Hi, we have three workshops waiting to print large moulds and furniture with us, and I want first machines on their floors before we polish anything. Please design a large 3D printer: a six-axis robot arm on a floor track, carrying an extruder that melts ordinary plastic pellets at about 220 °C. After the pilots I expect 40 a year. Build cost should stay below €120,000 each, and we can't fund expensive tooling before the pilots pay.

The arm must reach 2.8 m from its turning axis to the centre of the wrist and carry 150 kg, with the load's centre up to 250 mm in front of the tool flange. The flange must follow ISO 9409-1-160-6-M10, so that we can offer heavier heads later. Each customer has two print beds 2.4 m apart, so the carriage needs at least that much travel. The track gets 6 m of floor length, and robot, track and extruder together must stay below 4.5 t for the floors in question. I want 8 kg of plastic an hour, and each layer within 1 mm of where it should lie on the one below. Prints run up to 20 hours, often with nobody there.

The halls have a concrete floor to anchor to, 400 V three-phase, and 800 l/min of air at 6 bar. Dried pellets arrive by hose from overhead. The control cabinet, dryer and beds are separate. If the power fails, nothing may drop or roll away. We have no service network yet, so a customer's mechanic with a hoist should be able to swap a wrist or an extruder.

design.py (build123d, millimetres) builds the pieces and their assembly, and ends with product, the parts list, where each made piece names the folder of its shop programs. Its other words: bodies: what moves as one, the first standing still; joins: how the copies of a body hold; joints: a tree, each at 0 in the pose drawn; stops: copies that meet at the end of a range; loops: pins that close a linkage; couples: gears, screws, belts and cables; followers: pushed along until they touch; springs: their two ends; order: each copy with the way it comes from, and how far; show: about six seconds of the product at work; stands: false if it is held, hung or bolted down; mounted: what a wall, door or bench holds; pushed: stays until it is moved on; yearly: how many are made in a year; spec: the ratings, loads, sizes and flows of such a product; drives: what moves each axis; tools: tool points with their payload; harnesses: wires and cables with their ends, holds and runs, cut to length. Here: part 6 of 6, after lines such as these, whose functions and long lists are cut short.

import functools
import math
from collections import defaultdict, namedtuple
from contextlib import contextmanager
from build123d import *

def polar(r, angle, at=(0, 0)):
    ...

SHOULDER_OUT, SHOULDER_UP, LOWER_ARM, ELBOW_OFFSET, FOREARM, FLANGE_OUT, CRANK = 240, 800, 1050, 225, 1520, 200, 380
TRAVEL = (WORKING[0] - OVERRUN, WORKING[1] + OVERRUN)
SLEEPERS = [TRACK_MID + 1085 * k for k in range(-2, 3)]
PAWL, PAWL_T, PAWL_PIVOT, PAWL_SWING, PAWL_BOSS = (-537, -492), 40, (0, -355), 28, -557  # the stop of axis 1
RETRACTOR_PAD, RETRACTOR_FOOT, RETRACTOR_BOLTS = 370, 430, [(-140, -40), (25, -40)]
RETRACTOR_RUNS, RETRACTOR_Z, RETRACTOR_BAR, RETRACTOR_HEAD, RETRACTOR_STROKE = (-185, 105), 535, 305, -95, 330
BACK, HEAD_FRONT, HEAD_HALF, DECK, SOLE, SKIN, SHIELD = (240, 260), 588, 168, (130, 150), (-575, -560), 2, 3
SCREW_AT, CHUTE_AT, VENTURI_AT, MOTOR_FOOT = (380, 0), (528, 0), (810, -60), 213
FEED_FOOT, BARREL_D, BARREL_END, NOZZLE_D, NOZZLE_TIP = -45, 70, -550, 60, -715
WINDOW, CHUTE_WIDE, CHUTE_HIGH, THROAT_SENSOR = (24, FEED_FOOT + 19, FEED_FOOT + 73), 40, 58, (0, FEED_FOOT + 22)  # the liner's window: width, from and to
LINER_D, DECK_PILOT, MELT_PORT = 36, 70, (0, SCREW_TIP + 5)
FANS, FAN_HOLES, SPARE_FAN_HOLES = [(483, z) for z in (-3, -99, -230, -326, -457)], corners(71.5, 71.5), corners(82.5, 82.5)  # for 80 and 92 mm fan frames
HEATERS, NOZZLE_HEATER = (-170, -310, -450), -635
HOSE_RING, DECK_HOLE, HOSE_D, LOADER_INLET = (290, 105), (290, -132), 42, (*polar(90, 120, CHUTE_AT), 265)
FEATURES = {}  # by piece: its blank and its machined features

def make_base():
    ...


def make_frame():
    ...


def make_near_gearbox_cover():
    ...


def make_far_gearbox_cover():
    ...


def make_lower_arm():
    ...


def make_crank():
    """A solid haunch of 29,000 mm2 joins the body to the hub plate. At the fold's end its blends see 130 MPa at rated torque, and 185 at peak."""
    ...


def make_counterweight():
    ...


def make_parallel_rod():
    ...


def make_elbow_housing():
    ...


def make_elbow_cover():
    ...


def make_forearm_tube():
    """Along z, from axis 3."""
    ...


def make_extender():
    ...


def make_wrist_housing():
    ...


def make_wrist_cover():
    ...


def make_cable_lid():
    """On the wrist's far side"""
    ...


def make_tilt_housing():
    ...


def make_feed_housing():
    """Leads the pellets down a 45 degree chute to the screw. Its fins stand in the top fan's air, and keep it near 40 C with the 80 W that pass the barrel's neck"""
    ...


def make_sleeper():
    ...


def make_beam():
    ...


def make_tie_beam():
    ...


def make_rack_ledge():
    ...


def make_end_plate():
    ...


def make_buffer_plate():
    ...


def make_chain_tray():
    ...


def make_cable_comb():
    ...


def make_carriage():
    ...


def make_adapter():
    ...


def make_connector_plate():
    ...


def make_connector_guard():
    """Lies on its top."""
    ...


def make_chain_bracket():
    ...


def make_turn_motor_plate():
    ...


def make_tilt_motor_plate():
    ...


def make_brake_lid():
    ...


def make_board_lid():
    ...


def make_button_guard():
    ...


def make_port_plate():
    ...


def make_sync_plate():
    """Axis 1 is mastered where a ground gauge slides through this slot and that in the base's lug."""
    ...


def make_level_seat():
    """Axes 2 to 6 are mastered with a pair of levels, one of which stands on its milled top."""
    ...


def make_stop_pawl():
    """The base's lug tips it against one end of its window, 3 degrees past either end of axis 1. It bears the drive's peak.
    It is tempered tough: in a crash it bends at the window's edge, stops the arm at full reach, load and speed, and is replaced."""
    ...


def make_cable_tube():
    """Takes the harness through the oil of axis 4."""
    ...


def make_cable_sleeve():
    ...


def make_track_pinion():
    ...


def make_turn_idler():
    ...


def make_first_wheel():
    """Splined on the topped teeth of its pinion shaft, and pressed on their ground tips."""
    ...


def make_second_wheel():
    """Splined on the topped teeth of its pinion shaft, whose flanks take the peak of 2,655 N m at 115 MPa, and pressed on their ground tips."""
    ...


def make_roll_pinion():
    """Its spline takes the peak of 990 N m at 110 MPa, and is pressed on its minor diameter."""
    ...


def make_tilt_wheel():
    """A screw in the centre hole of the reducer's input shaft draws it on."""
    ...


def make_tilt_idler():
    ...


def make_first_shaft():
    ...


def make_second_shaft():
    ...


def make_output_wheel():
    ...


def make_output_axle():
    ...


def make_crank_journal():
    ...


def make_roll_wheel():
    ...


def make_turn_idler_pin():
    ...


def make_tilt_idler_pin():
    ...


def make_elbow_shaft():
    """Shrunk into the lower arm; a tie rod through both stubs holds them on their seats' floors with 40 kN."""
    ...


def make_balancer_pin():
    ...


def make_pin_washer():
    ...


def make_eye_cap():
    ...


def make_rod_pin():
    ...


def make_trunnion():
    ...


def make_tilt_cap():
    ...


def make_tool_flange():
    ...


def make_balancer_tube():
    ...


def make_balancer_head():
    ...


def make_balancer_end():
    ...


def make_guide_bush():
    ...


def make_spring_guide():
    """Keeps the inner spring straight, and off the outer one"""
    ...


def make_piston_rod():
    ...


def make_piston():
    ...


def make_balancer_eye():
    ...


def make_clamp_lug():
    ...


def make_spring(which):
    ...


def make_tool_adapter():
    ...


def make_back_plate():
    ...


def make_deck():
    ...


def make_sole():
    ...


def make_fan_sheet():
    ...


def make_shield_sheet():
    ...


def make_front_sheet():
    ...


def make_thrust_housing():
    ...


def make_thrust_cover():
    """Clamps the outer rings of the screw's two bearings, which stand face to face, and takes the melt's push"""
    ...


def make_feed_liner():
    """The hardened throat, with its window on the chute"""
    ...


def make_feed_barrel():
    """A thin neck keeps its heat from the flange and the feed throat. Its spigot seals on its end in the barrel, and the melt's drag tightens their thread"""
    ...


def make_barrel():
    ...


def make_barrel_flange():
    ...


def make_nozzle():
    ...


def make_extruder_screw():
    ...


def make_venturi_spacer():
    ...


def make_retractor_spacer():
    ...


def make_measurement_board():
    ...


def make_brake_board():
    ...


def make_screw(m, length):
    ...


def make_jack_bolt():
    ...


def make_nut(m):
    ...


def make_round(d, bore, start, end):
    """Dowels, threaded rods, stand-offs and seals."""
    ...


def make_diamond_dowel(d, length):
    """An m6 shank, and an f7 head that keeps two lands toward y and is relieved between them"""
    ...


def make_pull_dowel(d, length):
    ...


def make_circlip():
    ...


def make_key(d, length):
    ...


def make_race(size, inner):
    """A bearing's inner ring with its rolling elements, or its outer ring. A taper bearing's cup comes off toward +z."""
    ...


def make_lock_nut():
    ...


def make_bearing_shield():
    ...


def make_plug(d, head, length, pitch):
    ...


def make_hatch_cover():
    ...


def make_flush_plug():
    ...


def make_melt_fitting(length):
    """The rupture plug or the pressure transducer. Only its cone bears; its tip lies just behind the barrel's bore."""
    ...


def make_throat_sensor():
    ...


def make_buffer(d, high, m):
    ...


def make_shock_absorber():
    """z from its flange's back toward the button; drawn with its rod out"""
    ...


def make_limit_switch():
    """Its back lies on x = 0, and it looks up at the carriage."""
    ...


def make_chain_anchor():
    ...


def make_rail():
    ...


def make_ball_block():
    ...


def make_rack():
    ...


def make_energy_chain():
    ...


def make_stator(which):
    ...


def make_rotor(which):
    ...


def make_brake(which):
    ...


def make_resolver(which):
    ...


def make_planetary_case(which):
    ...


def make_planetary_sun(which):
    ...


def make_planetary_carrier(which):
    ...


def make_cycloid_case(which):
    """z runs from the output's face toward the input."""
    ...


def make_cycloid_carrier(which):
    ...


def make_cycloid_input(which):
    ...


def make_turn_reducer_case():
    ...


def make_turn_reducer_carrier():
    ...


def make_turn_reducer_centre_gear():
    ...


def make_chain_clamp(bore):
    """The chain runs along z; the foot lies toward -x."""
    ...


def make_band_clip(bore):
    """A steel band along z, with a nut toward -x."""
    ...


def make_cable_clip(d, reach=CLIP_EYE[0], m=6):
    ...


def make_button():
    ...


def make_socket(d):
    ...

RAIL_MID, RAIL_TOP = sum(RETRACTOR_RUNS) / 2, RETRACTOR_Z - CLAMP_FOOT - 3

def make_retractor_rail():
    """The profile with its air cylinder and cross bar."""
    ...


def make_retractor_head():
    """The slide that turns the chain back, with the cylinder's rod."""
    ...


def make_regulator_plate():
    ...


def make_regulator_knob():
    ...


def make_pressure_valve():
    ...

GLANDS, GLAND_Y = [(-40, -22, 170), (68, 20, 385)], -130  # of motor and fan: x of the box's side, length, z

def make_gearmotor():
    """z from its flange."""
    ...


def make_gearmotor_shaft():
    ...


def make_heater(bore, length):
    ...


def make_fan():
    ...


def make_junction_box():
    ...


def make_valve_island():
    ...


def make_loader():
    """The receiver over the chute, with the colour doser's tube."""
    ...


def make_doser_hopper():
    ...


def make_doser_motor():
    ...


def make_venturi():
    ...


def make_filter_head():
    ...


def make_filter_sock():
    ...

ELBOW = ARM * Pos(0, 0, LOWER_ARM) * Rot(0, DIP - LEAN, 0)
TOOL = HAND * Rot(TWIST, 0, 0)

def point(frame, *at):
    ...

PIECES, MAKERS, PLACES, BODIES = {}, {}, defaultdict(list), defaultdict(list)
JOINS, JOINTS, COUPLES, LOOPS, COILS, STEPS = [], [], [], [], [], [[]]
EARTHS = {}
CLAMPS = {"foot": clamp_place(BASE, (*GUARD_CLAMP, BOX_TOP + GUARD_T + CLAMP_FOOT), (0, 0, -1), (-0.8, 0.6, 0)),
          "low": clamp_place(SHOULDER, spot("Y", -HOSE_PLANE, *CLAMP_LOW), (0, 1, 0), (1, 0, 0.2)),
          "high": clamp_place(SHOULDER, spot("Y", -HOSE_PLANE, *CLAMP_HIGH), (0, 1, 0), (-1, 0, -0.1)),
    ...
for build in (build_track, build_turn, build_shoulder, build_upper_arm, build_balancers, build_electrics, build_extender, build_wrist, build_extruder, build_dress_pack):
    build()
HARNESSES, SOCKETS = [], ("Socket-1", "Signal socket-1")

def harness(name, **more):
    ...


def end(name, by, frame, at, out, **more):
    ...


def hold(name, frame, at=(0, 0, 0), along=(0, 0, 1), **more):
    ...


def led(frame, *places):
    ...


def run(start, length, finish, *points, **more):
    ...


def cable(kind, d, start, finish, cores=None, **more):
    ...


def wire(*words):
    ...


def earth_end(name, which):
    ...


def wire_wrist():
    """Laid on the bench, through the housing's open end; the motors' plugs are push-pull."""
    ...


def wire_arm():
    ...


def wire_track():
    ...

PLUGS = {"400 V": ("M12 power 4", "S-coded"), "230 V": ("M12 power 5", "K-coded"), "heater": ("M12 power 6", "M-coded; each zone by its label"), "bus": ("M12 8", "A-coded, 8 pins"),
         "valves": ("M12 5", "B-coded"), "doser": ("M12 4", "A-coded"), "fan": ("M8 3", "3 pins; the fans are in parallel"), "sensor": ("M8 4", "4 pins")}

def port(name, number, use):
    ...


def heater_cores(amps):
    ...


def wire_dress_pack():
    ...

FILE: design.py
def wire_extruder():
    def lead(unit, use, start, length, kind, d, amps, at, out, *points, name=None):
        """From the junction box's back, through the window in the back plate."""
        harness(name or unit.replace("-", " "), after="Valve island-1")
        end("box", PLUGS[use][0], TOOL, (BACK[0], *start), (1, 0, 0), on="Junction box-1", keyed=PLUGS[use][1])
        end("unit", "lead", TOOL, at, out, on=unit)
        run("box", length, "unit", led(TOOL, *points))
        cable(kind, d, "box", "unit", heater_cores(amps) if use == "heater" else None, amps=amps)

    hot, up = "5x0.75 silicone heater cable with earth core and thermocouple pair", [(310, -70, -170), (*DECK_HOLE, 60), (*DECK_HOLE, DECK[1])]
    for n, (z, start, length) in enumerate(zip(HEATERS, (-260, -395, -330), (185, 190, 210)), 1):
        lead(f"Heater band-{n}", "heater", (50, start), length, hot, 6.5, 3.5, (SCREW_AT[0] - BARREL_D / 2 - 14, 13, z), (0, 1, 0), (345, 85, (z + start) / 2))
    for n, ((x, z), length) in enumerate(zip(FANS, (350, 310, 268, 250, 240)), 1):
        lead(f"Fan-{n}", "fan", (-50, -200 - 50 * n), length, "2x0.25 silicone cable", 3.5, 0.1, (x - 40, 12 - HEAD_HALF, z), (-1, 0, 0), (360, -115, (z - 200 - 50 * n) / 2))
    lead("Valve island-1", "valves", (0, -205), 520, "4x0.25 bus cable", 6, 0.5, (345, -115, DECK[1] + 40), (-1, 0, 0), *up)
    motor, fan = ((SCREW_AT[0] + x + out, GLAND_Y, MOTOR_FOOT + z) for x, out, z in GLANDS)
    lead("Gearmotor-1", "230 V", (-25, -230), 1060, "3x0.75 grey cable for the fan", 6, 0.3, fan, (1, 0, 0), *up, (262, -120, 360), (340, -125, 470), (460, -130, 510), (505, -130, 560), name="Motor fan")
    lead("Gearmotor-1", "400 V", (-10, -370), 835, "4x1 grey cable", 8, 3.5, motor, (-1, 0, 0), (305, -45, -290), *up, (270, -140, 300))  # from the lower half, where the inverter's cable comes in
    lead("Throat sensor-1", "sensor", (25, -205), 220, "2x0.25 silicone thermocouple cable", 3.5, 0, (307, *THROAT_SENSOR), (-1, 0, 0), (285, 12, -110))
    lead("Doser motor-1", "doser", (-50, -210), 1365, "4x0.5 cable", 6, 1.2, (853, 0, 411), (-1, 0, 2), *up, (330, -150, 280), (640, -110, 340), (790, -50, 450))
    lead("Melt sensor-1", "sensor", (20, -415), 250, "4x0.25 silicone cable", 4, 0.03, (SCREW_AT[0], BARREL_D / 2 + 60, MELT_PORT[1]), (0, 1, 0), (305, 70, -425), (345, 130, -480))
    harness("Extruder earth", after=EARTHS["head"][0])
    end("box", "lead", TOOL, (BACK[0], 50, -440), (1, 0, 0), on="Junction box-1")
    earth_end("stud", "head")
    run("box", 110, "stud")
    wire("PE", "box", "stud", "2.5 mm2 green-yellow silicone", 0)
    harness("Nozzle heater")
    port("box", 8, "heater")
    end("unit", "lead", TOOL, (SCREW_AT[0] - 38, 0, NOZZLE_HEATER), (-1, 0, 0), on="Nozzle heater-1")
    run("box", 415, "unit", led(TOOL, (90, -50, -520), (190, -20, -620)))
    cable(hot, 6.5, "box", "unit", heater_cores(1.3))
    for name, upper, lower, use, kind, d, amps in (("Bus link", 2, 6, "bus", "4x0.75 cable", 7, 1), ("Heater link", 4, 7, "230 V", "3x2.5 cable", 8.5, 6)):
        harness(name)
        port("upper", upper, use)
        port("lower", lower, use)
        run("upper", 235, "lower")
        cable(kind, d, "upper", "lower", amps=amps)
    harness("Venturi air")
    end("valve", "fitting", TOOL, (465, -135, DECK[1] + 30), (1, 0, 0), on="Valve island-1")
    end("jet", "fitting", TOOL, (VENTURI_AT[0], VENTURI_AT[1] - 30, 100), (0, -1, 0), on="Venturi-1")
    run("valve", 980, "jet", led(TOOL, (600, -160, 130), (620, -190, -120), (760, -190, -210), (880, -170, -110), (850, -160, 70)))
    cable("white PU hose 8x6", 8, "valve", "jet")
    harness("Retractor air")
    end("valve", "fitting", ELBOW, (46, -218, 378), (1, 0, 0), on="Regulator plate-1")
    end("cylinder", "fitting", ELBOW, (250, RAIL_MID - 40, RETRACTOR_FOOT + 8), (0, -1, 0), on="Retractor rail-1")
    run("valve", 400, "cylinder", led(ELBOW, (170, -250, 370), (260, -215, 400)))
    cable("blue PU hose 6x4", 6, "valve", "cylinder")


def lay_pellet_hoses():
    """One brings the pellets from the dryer overhead; the venturi draws the air from the loader, and the other takes it back."""
    hose = f"clear PU spiral hose {HOSE_D}x35"
    harness("Pellet hoses")
    hold("overhead", Pos(-315, 200, 2900), along=(0.65, 0, -0.75))
    hold("shield", CLAMPS["shield"], by="Hose clamp-1")
    ring = lambda name: led(CLAMPS[name], (0, 0, -40), (0, 0, 40))
    run("overhead", 4560, "shield", [(-105, 195, 2685), (170, 195, 2505), (490, 195, 2435)], ring("dome"), [(1005, 180, 2555), (1170, 180, 2660), (1350, 170, 2720)], ring("mast"),
        [(1595, 200, 2360), (1545, 220, 2065), (1490, 260, 1780), (1450, 300, 1480), (1490, 320, 1160), (1680, 320, 910), (1960, 280, 850)], cover="ties")
    for s, name, length, unit, at, out, *points in ((-1, "filter", 1080, "Filter head-1", (VENTURI_AT[0] + 72, VENTURI_AT[1], 35), (0, 0, 1), (380, 225, 265), (475, 165, 335), (610, 110, 350), (780, 75, 300), (885, -20, 200)),
                                                    (1, "loader", 340, "Loader-1", LOADER_INLET, (*polar(1, 120), 0), (390, 205, 235))):
        end(f"to {name}", "open", Pos(-445, 200 + 22 * s, 3050), (0, 0, 0), (0.65, 0, -0.75), body="upper arm")  # it hangs from a roof trolley that follows the elbow
        end(name, "fitting", TOOL, at, out, on=unit)
        run(f"to {name}", 201, "overhead")
        run("shield", length, name, led(TOOL, *points))
        cable(hose, HOSE_D, f"to {name}", name)
    harness("Suction hose")
    end("loader", "fitting", TOOL, (*polar(46, -40, CHUTE_AT), 285), (0.8, -0.45, 0.4), on="Loader-1")
    end("venturi", "fitting", TOOL, (*VENTURI_AT, 185), (0, 0, 1), on="Venturi-1")
    run("loader", 350, "venturi", led(TOOL, (690, -72, 328), (775, -68, 285)))
    cable(hose, HOSE_D, "loader", "venturi")


for lay in (wire_arm, wire_wrist, wire_track, wire_dress_pack, wire_extruder, lay_pellet_hoses):
    lay()

if __name__ == "__main__":
    assembly = Compound(children=[
        *[place * make_sleeper() for place in PLACES["Sleeper"]],  # Sleeper
        *[place * make_tie_beam() for place in PLACES["Tie beam"]],  # Tie beam
        *[place * make_beam() for place in PLACES["Beam"]],  # Beam
        *[place * make_end_plate() for place in PLACES["End plate"]],  # End plate
        *[place * make_rack_ledge() for place in PLACES["Rack ledge"]],  # Rack ledge
        *[place * make_chain_tray() for place in PLACES["Chain tray"]],  # Chain tray
        *[place * make_cable_comb() for place in PLACES["Cable comb"]],  # Cable comb
        *[place * make_screw(6, 20) for place in PLACES["Screw M6x20"]],  # Screw M6x20
        *[place * make_nut(6) for place in PLACES["Nut M6"]],  # Nut M6
        *[place * make_chain_anchor() for place in PLACES["Chain anchor"]],  # Chain anchor
        *[place * make_screw(6, 16) for place in PLACES["Screw M6x16"]],  # Screw M6x16
        *[place * make_rail() for place in PLACES["Rail"]],  # Rail
        *[place * make_screw(12, 35) for place in PLACES["Screw M12x35"]],  # Screw M12x35
        *[place * make_ball_block() for place in PLACES["Ball block"]],  # Ball block
        *[place * make_rack() for place in PLACES["Rack"]],  # Rack
        *[place * make_screw(10, 45) for place in PLACES["Screw M10x45"]],  # Screw M10x45
        *[place * make_round(10.012, 0, 0, 60) for place in PLACES["Rack dowel"]],  # Rack dowel
        *[place * make_limit_switch() for place in PLACES["Limit switch"]],  # Limit switch
        *[place * make_screw(5, 50) for place in PLACES["Screw M5x50"]],  # Screw M5x50
        *[place * make_buffer_plate() for place in PLACES["Buffer plate"]],  # Buffer plate
        *[place * make_shock_absorber() for place in PLACES["Buffer"]],  # Buffer
        *[place * make_screw(10, 55) for place in PLACES["Screw M10x55"]],  # Screw M10x55
        *[place * make_screw(16, 60) for place in PLACES["Screw M16x60"]],  # Screw M16x60
        *[place * make_carriage() for place in PLACES["Carriage"]],  # Carriage
        *[place * make_screw(12, 40) for place in PLACES["Screw M12x40"]],  # Screw M12x40
        *[place * make_planetary_case("Track") for place in PLACES["Track reducer case"]],  # Track reducer case
        *[place * make_planetary_carrier("Track") for place in PLACES["Track reducer carrier"]],  # Track reducer carrier
        *[place * make_planetary_sun("Track") for place in PLACES["Track reducer sun"]],  # Track reducer sun
        *[place * make_track_pinion() for place in PLACES["Track pinion"]],  # Track pinion
        *[place * make_stator("Track") for place in PLACES["Track motor stator"]],  # Track motor stator
        *[place * make_rotor("Track") for place in PLACES["Track motor rotor"]],  # Track motor rotor
        *[place * make_brake("Track") for place in PLACES["Track motor brake"]],  # Track motor brake
        *[place * make_resolver("Track") for place in PLACES["Track motor resolver"]],  # Track motor resolver
        *[place * make_screw(10, 30) for place in PLACES["Screw M10x30"]],  # Screw M10x30
        *[place * make_adapter() for place in PLACES["Adapter"]],  # Adapter
        *[place * make_screw(20, 60) for place in PLACES["Screw M20x60"]],  # Screw M20x60
        *[place * make_round(16.012, 0, 0, 40) for place in PLACES["Foot dowel"]],  # Foot dowel
        *[place * make_cable_clip(17) for place in PLACES["Cable clip"]],  # Cable clip
        *[place * make_screw(6, 12) for place in PLACES["Screw M6x12"]],  # Screw M6x12
        *[place * make_jack_bolt() for place in PLACES["Jack bolt"]],  # Jack bolt
        *[place * make_nut(20) for place in PLACES["Nut M20"]],  # Nut M20
        *[place * make_frame() for place in PLACES["Frame"]],  # Frame
        *[place * make_turn_reducer_case() for place in PLACES["Turn reducer case"]],  # Turn reducer case
        *[place * make_turn_reducer_carrier() for place in PLACES["Turn reducer carrier"]],  # Turn reducer carrier
        *[place * make_turn_reducer_centre_gear() for place in PLACES["Turn reducer centre gear"]],  # Turn reducer centre gear
        *[place * make_round(120.3, 99.94, 0, 12) for place in PLACES["Seal 100x120"]],  # Seal 100x120
        *[place * make_screw(12, 60) for place in PLACES["Screw M12x60"]],  # Screw M12x60
        *[place * make_round(5.012, 0, 0, 16) for place in PLACES["Sync dowel"]],  # Sync dowel
        *[place * make_sync_plate() for place in PLACES["Sync plate"]],  # Sync plate
        *[place * make_screw(5, 80) for place in PLACES["Screw M5x80"]],  # Screw M5x80
        *[place * make_round(6.012, 0, 0, 24) for place in PLACES["Small dowel"]],  # Small dowel
        *[place * make_level_seat() for place in PLACES["Level seat"]],  # Level seat
        *[place * make_screw(8, 35) for place in PLACES["Screw M8x35"]],  # Screw M8x35
        *[place * make_stop_pawl() for place in PLACES["Stop pawl"]],  # Stop pawl
        *[place * make_round(42, 25.2, 0, 1.5) for place in PLACES["Pawl washer"]],  # Pawl washer
        *[place * make_pull_dowel(25, 90) for place in PLACES["Pawl pin"]],  # Pawl pin
        *[place * make_base() for place in PLACES["Base"]],  # Base
        *[place * make_screw(16, 50) for place in PLACES["Screw M16x50"]],  # Screw M16x50
        *[place * make_screw(20, 140) for place in PLACES["Screw M20x140"]],  # Screw M20x140
        *[place * make_cable_sleeve() for place in PLACES["Cable sleeve"]],  # Cable sleeve
        *[place * make_turn_idler_pin() for place in PLACES["Turn idler pin"]],  # Turn idler pin
        *[place * make_turn_idler() for place in PLACES["Turn idler"]],  # Turn idler
        *[place * make_race("NKIB5905", True) for place in PLACES["Bearing NKIB5905 inner"]],  # Bearing NKIB5905 inner
        *[place * make_race("NKIB5905", False) for place in PLACES["Bearing NKIB5905 outer"]],  # Bearing NKIB5905 outer
        *[place * make_round(28, 9, 0, 3) for place in PLACES["Retaining washer"]],  # Retaining washer
        *[place * make_screw(8, 16) for place in PLACES["Screw M8x16"]],  # Screw M8x16
        *[place * make_plug(20, 25, 14, 1.5) for place in PLACES["Oil plug"]],  # Oil plug
        *[place * make_flush_plug() for place in PLACES["Flush plug"]],  # Flush plug
        *[place * make_round(8.012, 0, 0, 24) for place in PLACES["Tower dowel"]],  # Tower dowel
        *[place * make_turn_motor_plate() for place in PLACES["Turn motor plate"]],  # Turn motor plate
        *[place * make_screw(8, 30) for place in PLACES["Screw M8x30"]],  # Screw M8x30
        *[place * make_stator("Turn") for place in PLACES["Turn motor stator"]],  # Turn motor stator
        *[place * make_rotor("Turn") for place in PLACES["Turn motor rotor"]],  # Turn motor rotor
        *[place * make_brake("Turn") for place in PLACES["Turn motor brake"]],  # Turn motor brake
        *[place * make_resolver("Turn") for place in PLACES["Turn motor resolver"]],  # Turn motor resolver
        *[place * make_screw(10, 25) for place in PLACES["Screw M10x25"]],  # Screw M10x25
        *[place * make_round(200.3, 159.94, 0, 10) for place in PLACES["Seal 160x200"]],  # Seal 160x200
        *[place * make_lower_arm() for place in PLACES["Lower arm"]],  # Lower arm
        *[place * make_screw(8, 10) for place in PLACES["Screw M8x10"]],  # Screw M8x10
        *[place * make_race("6218", True) for place in PLACES["Bearing 6218 inner"]],  # Bearing 6218 inner
        *[place * make_race("6218", False) for place in PLACES["Bearing 6218 outer"]],  # Bearing 6218 outer
        *[place * make_crank() for place in PLACES["Crank"]],  # Crank
        *[place * make_crank_journal() for place in PLACES["Crank journal"]],  # Crank journal
        *[place * make_near_gearbox_cover() for place in PLACES["Near gearbox cover"]],  # Near gearbox cover
        *[place * make_race("71932", True) for place in PLACES["Bearing 71932 inner"]],  # Bearing 71932 inner
        *[place * make_race("71932", False) for place in PLACES["Bearing 71932 outer"]],  # Bearing 71932 outer
        *[place * make_race("32008", True) for place in PLACES["Bearing 32008 inner"]],  # Bearing 32008 inner
        *[place * make_race("32008", False) for place in PLACES["Bearing 32008 outer"]],  # Bearing 32008 outer
        *[place * make_race("32005", True) for place in PLACES["Bearing 32005 inner"]],  # Bearing 32005 inner
        *[place * make_race("32005", False) for place in PLACES["Bearing 32005 outer"]],  # Bearing 32005 outer
        *[place * make_output_wheel() for place in PLACES["Output wheel"]],  # Output wheel
        *[place * make_screw(16, 130) for place in PLACES["Screw M16x130"]],  # Screw M16x130
        *[place * make_output_axle() for place in PLACES["Output axle"]],  # Output axle
        *[place * make_second_shaft() for place in PLACES["Second shaft"]],  # Second shaft
        *[place * make_second_wheel() for place in PLACES["Second wheel"]],  # Second wheel
        *[place * make_first_shaft() for place in PLACES["First shaft"]],  # First shaft
        *[place * make_first_wheel() for place in PLACES["First wheel"]],  # First wheel
        *[place * make_race("32014", True) for place in PLACES["Bearing 32014 inner"]],  # Bearing 32014 inner
        *[place * make_round(10.012, 0, 0, 20) for place in PLACES["Dowel"]],  # Dowel
        *[place * make_round(109.8, 100.2, 0, 1) for place in PLACES["Shim 100x110"]],  # Shim 100x110
        *[place * make_race("32014", False) for place in PLACES["Bearing 32014 outer"]],  # Bearing 32014 outer
        *[place * make_round(67.8, 58.2, 0, 1) for place in PLACES["Shim 58x68"]],  # Shim 58x68
        *[place * make_round(46.8, 37.2, 0, 1) for place in PLACES["Shim 37x47"]],  # Shim 37x47
        *[place * make_screw(10, 50) for place in PLACES["Screw M10x50"]],  # Screw M10x50
        *[place * make_stator("Shoulder") for place in PLACES["Shoulder motor stator"]],  # Shoulder motor stator
        *[place * make_rotor("Shoulder") for place in PLACES["Shoulder motor rotor"]],  # Shoulder motor rotor
        *[place * make_brake("Shoulder") for place in PLACES["Shoulder motor brake"]],  # Shoulder motor brake
        *[place * make_resolver("Shoulder") for place in PLACES["Shoulder motor resolver"]],  # Shoulder motor resolver
        *[place * make_far_gearbox_cover() for place in PLACES["Far gearbox cover"]],  # Far gearbox cover
        *[place * make_elbow_housing() for place in PLACES["Elbow housing"]],  # Elbow housing
        *[place * make_round(220.3, 179.94, 0, 13) for place in PLACES["Seal 180x220"]],  # Seal 180x220
        *[place * make_forearm_tube() for place in PLACES["Forearm tube"]],  # Forearm tube
        *[place * make_race("71926", True) for place in PLACES["Bearing 71926 inner"]],  # Bearing 71926 inner
        *[place * make_race("71926", False) for place in PLACES["Bearing 71926 outer"]],  # Bearing 71926 outer
        *[place * make_round(147.8, 130.2, 0, 1) for place in PLACES["Shim 130x148"]],  # Shim 130x148
        *[place * make_planetary_case("Roll") for place in PLACES["Roll reducer case"]],  # Roll reducer case
        *[place * make_planetary_carrier("Roll") for place in PLACES["Roll reducer carrier"]],  # Roll reducer carrier
        *[place * make_planetary_sun("Roll") for place in PLACES["Roll reducer sun"]],  # Roll reducer sun
        *[place * make_screw(6, 25) for place in PLACES["Screw M6x25"]],  # Screw M6x25
        *[place * make_roll_wheel() for place in PLACES["Roll wheel"]],  # Roll wheel
        *[place * make_screw(10, 60) for place in PLACES["Screw M10x60"]],  # Screw M10x60
        *[place * make_cable_tube() for place in PLACES["Cable tube"]],  # Cable tube
        *[place * make_roll_pinion() for place in PLACES["Roll pinion"]],  # Roll pinion
        *[place * make_stator("Roll") for place in PLACES["Roll motor stator"]],  # Roll motor stator
        *[place * make_rotor("Roll") for place in PLACES["Roll motor rotor"]],  # Roll motor rotor
        *[place * make_brake("Roll") for place in PLACES["Roll motor brake"]],  # Roll motor brake
        *[place * make_resolver("Roll") for place in PLACES["Roll motor resolver"]],  # Roll motor resolver
        *[place * make_elbow_shaft() for place in PLACES["Elbow shaft"]],  # Elbow shaft
        *[place * make_round(100.3, 69.94, 0, 10) for place in PLACES["Seal 70x100"]],  # Seal 70x100
        *[place * make_bearing_shield() for place in PLACES["Bearing shield"]],  # Bearing shield
        *[place * make_lock_nut() for place in PLACES["Lock nut"]],  # Lock nut
        *[place * make_parallel_rod() for place in PLACES["Parallel rod"]],  # Parallel rod
        *[place * make_race("Rod", True) for place in PLACES["Bearing Rod inner"]],  # Bearing Rod inner
        *[place * make_race("Rod", False) for place in PLACES["Bearing Rod outer"]],  # Bearing Rod outer
        *[place * make_rod_pin() for place in PLACES["Rod pin"]],  # Rod pin
        *[place * make_buffer(36, 30, 8) for place in PLACES["Crank damper"]],  # Crank damper
        *[place * make_buffer(36, 12, 8) for place in PLACES["Elbow damper"]],  # Elbow damper
        *[place * make_counterweight() for place in PLACES["Counterweight"]],  # Counterweight
        *[place * make_screw(20, 120) for place in PLACES["Screw M20x120"]],  # Screw M20x120
        *[place * make_balancer_pin() for place in PLACES["Balancer pin"]],  # Balancer pin
        *[place * make_piston_rod() for place in PLACES["Piston rod"]],  # Piston rod
        *[place * make_balancer_eye() for place in PLACES["Balancer eye"]],  # Balancer eye
        *[place * make_balancer_end() for place in PLACES["Balancer end"]],  # Balancer end
        *[place * make_guide_bush() for place in PLACES["Guide bush"]],  # Guide bush
        *[place * make_spring("Inner") for place in PLACES["Inner spring"]],  # Inner spring
        *[place * make_spring("Outer") for place in PLACES["Outer spring"]],  # Outer spring
        *[place * make_spring_guide() for place in PLACES["Spring guide"]],  # Spring guide
        *[place * make_piston() for place in PLACES["Piston"]],  # Piston
        *[place * make_screw(20, 50) for place in PLACES["Screw M20x50"]],  # Screw M20x50
        *[place * make_balancer_tube() for place in PLACES["Balancer tube"]],  # Balancer tube
        *[place * make_balancer_head() for place in PLACES["Balancer head"]],  # Balancer head
        *[place * make_clamp_lug() for place in PLACES["Clamp lug"]],  # Clamp lug
        *[place * make_race("GE35", True) for place in PLACES["Bearing GE35 inner"]],  # Bearing GE35 inner
        *[place * make_race("GE35", False) for place in PLACES["Bearing GE35 outer"]],  # Bearing GE35 outer
        *[place * make_eye_cap() for place in PLACES["Eye cap"]],  # Eye cap
        *[place * make_screw(12, 120) for place in PLACES["Screw M12x120"]],  # Screw M12x120
        *[place * make_pin_washer() for place in PLACES["Pin washer"]],  # Pin washer
        *[place * make_nut(12) for place in PLACES["Nut M12"]],  # Nut M12
        *[place * make_round(12, 0, -660, 0) for place in PLACES["Stud M12x660"]],  # Stud M12x660
        *[place * make_round(52.3, 0, 18, 22) for place in PLACES["Eye lid"]],  # Eye lid
        *[place * make_elbow_cover() for place in PLACES["Elbow cover"]],  # Elbow cover
        *[place * make_round(22.5, 13, -6, 6) for place in PLACES["Split grommet"]],  # Split grommet
        *[place * make_round(100.3, 79.94, 0, 10) for place in PLACES["Seal 80x100"]],  # Seal 80x100
        *[place * make_brake_lid() for place in PLACES["Brake lid"]],  # Brake lid
        *[place * make_round(4.2, 3, 0, 15) for place in PLACES["Standoff"]],  # Standoff
        *[place * make_button_guard() for place in PLACES["Button guard"]],  # Button guard
        *[place * make_screw(3, 8) for place in PLACES["Screw M3x8"]],  # Screw M3x8
        *[place * make_brake_board() for place in PLACES["Brake board"]],  # Brake board
        *[place * make_button() for place in PLACES["Brake button"]],  # Brake button
        *[place * make_round(41, 13, 0, 10) for place in PLACES["Recess grommet 13"]],  # Recess grommet 13
        *[place * make_board_lid() for place in PLACES["Board lid"]],  # Board lid
        *[place * make_measurement_board() for place in PLACES["Measurement board"]],  # Measurement board
        *[place * make_round(41, 17, 0, 10) for place in PLACES["Recess grommet 17"]],  # Recess grommet 17
        *[place * make_connector_plate() for place in PLACES["Connector plate"]],  # Connector plate
        *[place * make_socket(40) for place in PLACES["Socket"]],  # Socket
        *[place * make_socket(23) for place in PLACES["Signal socket"]],  # Signal socket
        *[place * make_plug(16, 22, 7, 0) for place in PLACES["Port plug"]],  # Port plug
        *[place * make_port_plate() for place in PLACES["Port plate"]],  # Port plate
        *[place * make_screw(5, 12) for place in PLACES["Screw M5x12"]],  # Screw M5x12
        *[place * make_screw(4, 12) for place in PLACES["Screw M4x12"]],  # Screw M4x12
        *[place * make_hatch_cover() for place in PLACES["Hatch cover"]],  # Hatch cover
        *[place * make_diamond_dowel(10, 20) for place in PLACES["Diamond dowel"]],  # Diamond dowel
        *[place * make_extender() for place in PLACES["Extender"]],  # Extender
        *[place * make_screw(12, 45) for place in PLACES["Screw M12x45"]],  # Screw M12x45
        *[place * make_wrist_housing() for place in PLACES["Wrist housing"]],  # Wrist housing
        *[place * make_plug(9, 13, 7, 0) for place in PLACES["Wrist plug"]],  # Wrist plug
        *[place * make_tilt_housing() for place in PLACES["Tilt housing"]],  # Tilt housing
        *[place * make_cycloid_case("Flange") for place in PLACES["Flange reducer case"]],  # Flange reducer case
        *[place * make_cycloid_carrier("Flange") for place in PLACES["Flange reducer carrier"]],  # Flange reducer carrier
        *[place * make_cycloid_input("Flange") for place in PLACES["Flange reducer input"]],  # Flange reducer input
        *[place * make_stator("Flange") for place in PLACES["Flange motor stator"]],  # Flange motor stator
        *[place * make_rotor("Flange") for place in PLACES["Flange motor rotor"]],  # Flange motor rotor
        *[place * make_brake("Flange") for place in PLACES["Flange motor brake"]],  # Flange motor brake
        *[place * make_resolver("Flange") for place in PLACES["Flange motor resolver"]],  # Flange motor resolver
        *[place * make_screw(5, 25) for place in PLACES["Screw M5x25"]],  # Screw M5x25
        *[place * make_tilt_cap() for place in PLACES["Tilt cap"]],  # Tilt cap
        *[place * make_screw(5, 16) for place in PLACES["Screw M5x16"]],  # Screw M5x16
        *[place * make_plug(20, 26, 7, 0) for place in PLACES["Cap plug"]],  # Cap plug
        *[place * make_cycloid_case("Tilt") for place in PLACES["Tilt reducer case"]],  # Tilt reducer case
        *[place * make_cycloid_carrier("Tilt") for place in PLACES["Tilt reducer carrier"]],  # Tilt reducer carrier
        *[place * make_cycloid_input("Tilt") for place in PLACES["Tilt reducer input"]],  # Tilt reducer input
        *[place * make_screw(12, 80) for place in PLACES["Screw M12x80"]],  # Screw M12x80
        *[place * make_tilt_wheel() for place in PLACES["Tilt wheel"]],  # Tilt wheel
        *[place * make_race("6914", True) for place in PLACES["Bearing 6914 inner"]],  # Bearing 6914 inner
        *[place * make_race("6914", False) for place in PLACES["Bearing 6914 outer"]],  # Bearing 6914 outer
        *[place * make_trunnion() for place in PLACES["Trunnion"]],  # Trunnion
        *[place * make_tilt_motor_plate() for place in PLACES["Tilt motor plate"]],  # Tilt motor plate
        *[place * make_stator("Tilt") for place in PLACES["Tilt motor stator"]],  # Tilt motor stator
        *[place * make_rotor("Tilt") for place in PLACES["Tilt motor rotor"]],  # Tilt motor rotor
        *[place * make_brake("Tilt") for place in PLACES["Tilt motor brake"]],  # Tilt motor brake
        *[place * make_resolver("Tilt") for place in PLACES["Tilt motor resolver"]],  # Tilt motor resolver
        *[place * make_tilt_idler_pin() for place in PLACES["Tilt idler pin"]],  # Tilt idler pin
        *[place * make_tilt_idler() for place in PLACES["Tilt idler"]],  # Tilt idler
        *[place * make_race("3005", True) for place in PLACES["Bearing 3005 inner"]],  # Bearing 3005 inner
        *[place * make_race("3005", False) for place in PLACES["Bearing 3005 outer"]],  # Bearing 3005 outer
        *[place * make_wrist_cover() for place in PLACES["Wrist cover"]],  # Wrist cover
        *[place * make_tool_flange() for place in PLACES["Tool flange"]],  # Tool flange
        *[place * make_screw(8, 25) for place in PLACES["Screw M8x25"]],  # Screw M8x25
        *[place * make_cable_lid() for place in PLACES["Cable lid"]],  # Cable lid
        *[place * make_tool_adapter() for place in PLACES["Tool adapter"]],  # Tool adapter
        *[place * make_back_plate() for place in PLACES["Back plate"]],  # Back plate
        *[place * make_junction_box() for place in PLACES["Junction box"]],  # Junction box
        *[place * make_round(6, 0, -30, 0) for place in PLACES["Stud M6x30"]],  # Stud M6x30
        *[place * make_deck() for place in PLACES["Deck"]],  # Deck
        *[place * make_round(28.5, 22, 130, 150) for place in PLACES["Grommet"]],  # Grommet
        *[place * make_feed_housing() for place in PLACES["Feed housing"]],  # Feed housing
        *[place * make_feed_liner() for place in PLACES["Feed liner"]],  # Feed liner
        *[place * make_feed_barrel() for place in PLACES["Feed barrel"]],  # Feed barrel
        *[place * make_barrel_flange() for place in PLACES["Barrel flange"]],  # Barrel flange
        *[place * make_barrel() for place in PLACES["Barrel"]],  # Barrel
        *[place * make_screw(8, 40) for place in PLACES["Screw M8x40"]],  # Screw M8x40
        *[place * make_heater(70, 120) for place in PLACES["Heater band"]],  # Heater band
        *[place * make_screw(5, 20) for place in PLACES["Screw M5x20"]],  # Screw M5x20
        *[place * make_melt_fitting(25) for place in PLACES["Rupture plug"]],  # Rupture plug
        *[place * make_melt_fitting(60) for place in PLACES["Melt sensor"]],  # Melt sensor
        *[place * make_throat_sensor() for place in PLACES["Throat sensor"]],  # Throat sensor
        *[place * make_thrust_housing() for place in PLACES["Thrust housing"]],  # Thrust housing
        *[place * make_screw(10, 70) for place in PLACES["Screw M10x70"]],  # Screw M10x70
        *[place * make_extruder_screw() for place in PLACES["Extruder screw"]],  # Extruder screw
        *[place * make_race("7204", True) for place in PLACES["Bearing 7204 inner"]],  # Bearing 7204 inner
        *[place * make_race("7204", False) for place in PLACES["Bearing 7204 outer"]],  # Bearing 7204 outer
        *[place * make_circlip() for place in PLACES["Circlip"]],  # Circlip
        *[place * make_key(20, 56) for place in PLACES["Key 6x56"]],  # Key 6x56
        *[place * make_thrust_cover() for place in PLACES["Thrust cover"]],  # Thrust cover
        *[place * make_gearmotor() for place in PLACES["Gearmotor"]],  # Gearmotor
        *[place * make_gearmotor_shaft() for place in PLACES["Gearmotor shaft"]],  # Gearmotor shaft
        *[place * make_nozzle() for place in PLACES["Nozzle"]],  # Nozzle
        *[place * make_sole() for place in PLACES["Sole"]],  # Sole
        *[place * make_heater(32, 80) for place in PLACES["Nozzle heater"]],  # Nozzle heater
        *[place * make_loader() for place in PLACES["Loader"]],  # Loader
        *[place * make_doser_hopper() for place in PLACES["Doser hopper"]],  # Doser hopper
        *[place * make_doser_motor() for place in PLACES["Doser motor"]],  # Doser motor
        *[place * make_valve_island() for place in PLACES["Valve island"]],  # Valve island
        *[place * make_fan_sheet() for place in PLACES["Fan sheet"]],  # Fan sheet
        *[place * make_fan() for place in PLACES["Fan"]],  # Fan
        *[place * make_shield_sheet() for place in PLACES["Shield sheet"]],  # Shield sheet
        *[place * make_chain_clamp(84) for place in PLACES["Hose clamp"]],  # Hose clamp

        *[place * make_screw(20, 25) for place in PLACES["Screw M20x25"]],  # Screw M20x25
        *[place * make_front_sheet() for place in PLACES["Front sheet"]],  # Front sheet
        *[place * make_round(10, 0, -210, 0) for place in PLACES["Stud M10x210"]],  # Stud M10x210
        *[place * make_venturi_spacer() for place in PLACES["Venturi spacer"]],  # Venturi spacer
        *[place * make_venturi() for place in PLACES["Venturi"]],  # Venturi
        *[place * make_filter_head() for place in PLACES["Filter head"]],  # Filter head
        *[place * make_filter_sock() for place in PLACES["Filter sock"]],  # Filter sock
        *[place * make_connector_guard() for place in PLACES["Connector guard"]],  # Connector guard
        *[place * make_chain_clamp(64) for place in PLACES["Chain clamp"]],  # Chain clamp
        *[place * make_screw(16, 20) for place in PLACES["Screw M16x20"]],  # Screw M16x20
        *[place * make_chain_bracket() for place in PLACES["Chain bracket"]],  # Chain bracket
        *[place * make_nut(8) for place in PLACES["Nut M8"]],  # Nut M8
        *[place * make_energy_chain() for place in PLACES["Energy chain"]],  # Energy chain
        *[place * make_round(16, 0, -135, 0) for place in PLACES["Stud M16x135"]],  # Stud M16x135
        *[place * make_nut(16) for place in PLACES["Nut M16"]],  # Nut M16
        *[place * make_chain_clamp(64) for place in PLACES["Frame clamp"]],  # Frame clamp
        *[place * make_round(16, 0, -75, 0) for place in PLACES["Stud M16x75"]],  # Stud M16x75
        *[place * make_round(10, 0, -70, 0) for place in PLACES["Stud M10x70"]],  # Stud M10x70
        *[place * make_nut(10) for place in PLACES["Nut M10"]],  # Nut M10
        *[place * make_band_clip(64) for place in PLACES["Band clip"]],  # Band clip
        *[place * make_cable_clip(25, 80, 10) for place in PLACES["Elbow clip"]],  # Elbow clip
        *[place * make_screw(10, 12) for place in PLACES["Screw M10x12"]],  # Screw M10x12
        *[place * make_round(16, 0, -38, 0) for place in PLACES["Stud M16x38"]],  # Stud M16x38
        *[place * make_retractor_spacer() for place in PLACES["Retractor spacer"]],  # Retractor spacer
        *[place * make_retractor_rail() for place in PLACES["Retractor rail"]],  # Retractor rail
        *[place * make_retractor_head() for place in PLACES["Retractor head"]],  # Retractor head
        *[place * make_chain_clamp(74) for place in PLACES["Chain guide"]],  # Chain guide
        *[place * make_screw(16, 30) for place in PLACES["Screw M16x30"]],  # Screw M16x30
        *[place * make_screw(12, 110) for place in PLACES["Screw M12x110"]],  # Screw M12x110
        *[place * make_regulator_plate() for place in PLACES["Regulator plate"]],  # Regulator plate
        *[place * make_regulator_knob() for place in PLACES["Regulator knob"]],  # Regulator knob
        *[place * make_pressure_valve() for place in PLACES["Pressure valve"]],  # Pressure valve
        *[place * make_round(20, 0, -470, 0) for place in PLACES["Stud M20x470"]],  # Stud M20x470
        *[place * make_chain_clamp(94) for place in PLACES["Hose ring"]],  # Hose ring
        *[place * make_round(20, 0, -50, 0) for place in PLACES["Stud M20x50"]],  # Stud M20x50
        *[place * make_screw(16, 40) for place in PLACES["Screw M16x40"]],  # Screw M16x40
        *[place * make_cable_clip(20) for place in PLACES["Ear clip"]],  # Ear clip
    ])
    for name, (make, which) in MAKERS.items():
        if threads := FEATURES[make.__name__, which]["threads"]:
            PIECES[name]["threads"] = threads

PRINT_PATH = [(-1400, -8, 3, -2, -10, 0, 6, 1200, 1.8), (-1400, -5, 16, -11, -10, 9, 9, 1500, 0.5), (-1400, -3, 34, -24, -14, 21, 17, 1800, 0.5), (0, 10, 27, -19, 9, 20, -3, 3000, 1.8),
              (0, 9, 11, -7, 10, 9, -5, 3300, 0.5), (0, 9, -2, 1, 11, 0, -6, 3600, 0.5), (0, 15, -13, -34, 17, 35, -9, 3600, 0.9)]

product = {
    "name": "Pellet-printing robot on a floor track",
    "yearly": 40,
    "pieces": PIECES,
    "bodies": BODIES,
    "joins": JOINS,
    "joints": JOINTS,
    "loops": LOOPS,
    "couples": COUPLES,
    "springs": COILS,
    "followers": [{"joint": "stop pawl", "between": ["Stop pawl-1", "Base-1"], "pushed": True}],
    "stops": [{"joint": "track", "at": TRAVEL[0], "between": ["Carriage-1", "Buffer-1"]}, {"joint": "track", "at": TRAVEL[1], "between": ["Carriage-1", "Buffer-3"]},
              *({"joint": "stop pawl", "at": at, "between": ["Stop pawl-1", "Frame-1"]} for at in (-PAWL_SWING, PAWL_SWING)),
              *({"joint": "retractor", "at": at, "between": ["Retractor head-1", "Retractor rail-1"]} for at in (0, RETRACTOR_STROKE))],
    # Rated: the motor's torque x the ratio x 0.8 to 0.94 for losses; peak: what motor and reducer bear.
    # 150 kg at 300 mm from the flange asks at most 2,200 N m of axis 2 after its balancers, 2,900 of axis 3 after its counterweight, and 760 of axes 4 and 5.
    "drives": [{"joint": "track", "by": ["Track motor stator-1", "Track motor rotor-1"], "rated": 4100, "peak": 11000, "speed": 1300, "brake": True},
               {"joint": "axis 1", "by": ["Turn motor stator-1", "Turn motor rotor-1"], "rated": 3000, "peak": 7800, "speed": 100, "brake": True},
               {"joint": "axis 2", "by": ["Shoulder motor stator-2", "Shoulder motor rotor-2"], "rated": 5400, "peak": 11000, "speed": 90, "brake": True},
               {"joint": "axis 3", "by": ["Shoulder motor stator-1", "Shoulder motor rotor-1"], "rated": 5400, "peak": 11000, "speed": 90, "brake": True},
               {"joint": "axis 4", "by": ["Roll motor stator-1", "Roll motor rotor-1"], "rated": 900, "peak": 1800, "speed": 120, "brake": True},
               {"joint": "axis 5", "by": ["Tilt motor stator-1", "Tilt motor rotor-1"], "rated": 780, "peak": 1950, "speed": 120, "brake": True},
               {"joint": "axis 6", "by": ["Flange motor stator-1", "Flange motor rotor-1"], "rated": 410, "peak": 1020, "speed": 190, "brake": True},
               {"joint": "screw", "by": ["Gearmotor-1", "Gearmotor shaft-1"], "rated": 110, "peak": 200, "speed": 720}],
    "tools": [{"on": "Tool flange-1", "at": point(TOOL, FLANGE_OUT, 0, 0), "payload_kg": 150}],  # the extruder is about 120 kg of it
    "harnesses": HARNESSES,
    "order": STEPS[0],
    "show": [{"move": dict(zip(("track", *(f"axis {n}" for n in range(1, 7)), "screw"), pose)), "seconds": seconds} for *pose, seconds in PRINT_PATH],
    "stands": False,
    "mounted": [f"Sleeper-{n}" for n in range(1, len(SLEEPERS) + 1)],
    # 2,050 kg of arm; carriage with adapter 710, stand 1,570, extruder and dress pack 110 are estimates.
    "spec": {"grams": 4440000, "volts": 400, "mates": [["Tool flange-1", "PCD 160"]], "hot": {**{f"Heater band-{n}": 220 for n in (1, 2, 3)}, "Nozzle heater-1": 220},
             "flows": [{"of": "plastic melt", "bar": 60, "in": point(TOOL, *CHUTE_AT, DECK[0] - 5), "out": point(TOOL, *SCREW_AT, NOZZLE_TIP + 2), "bore": 2}]},
}
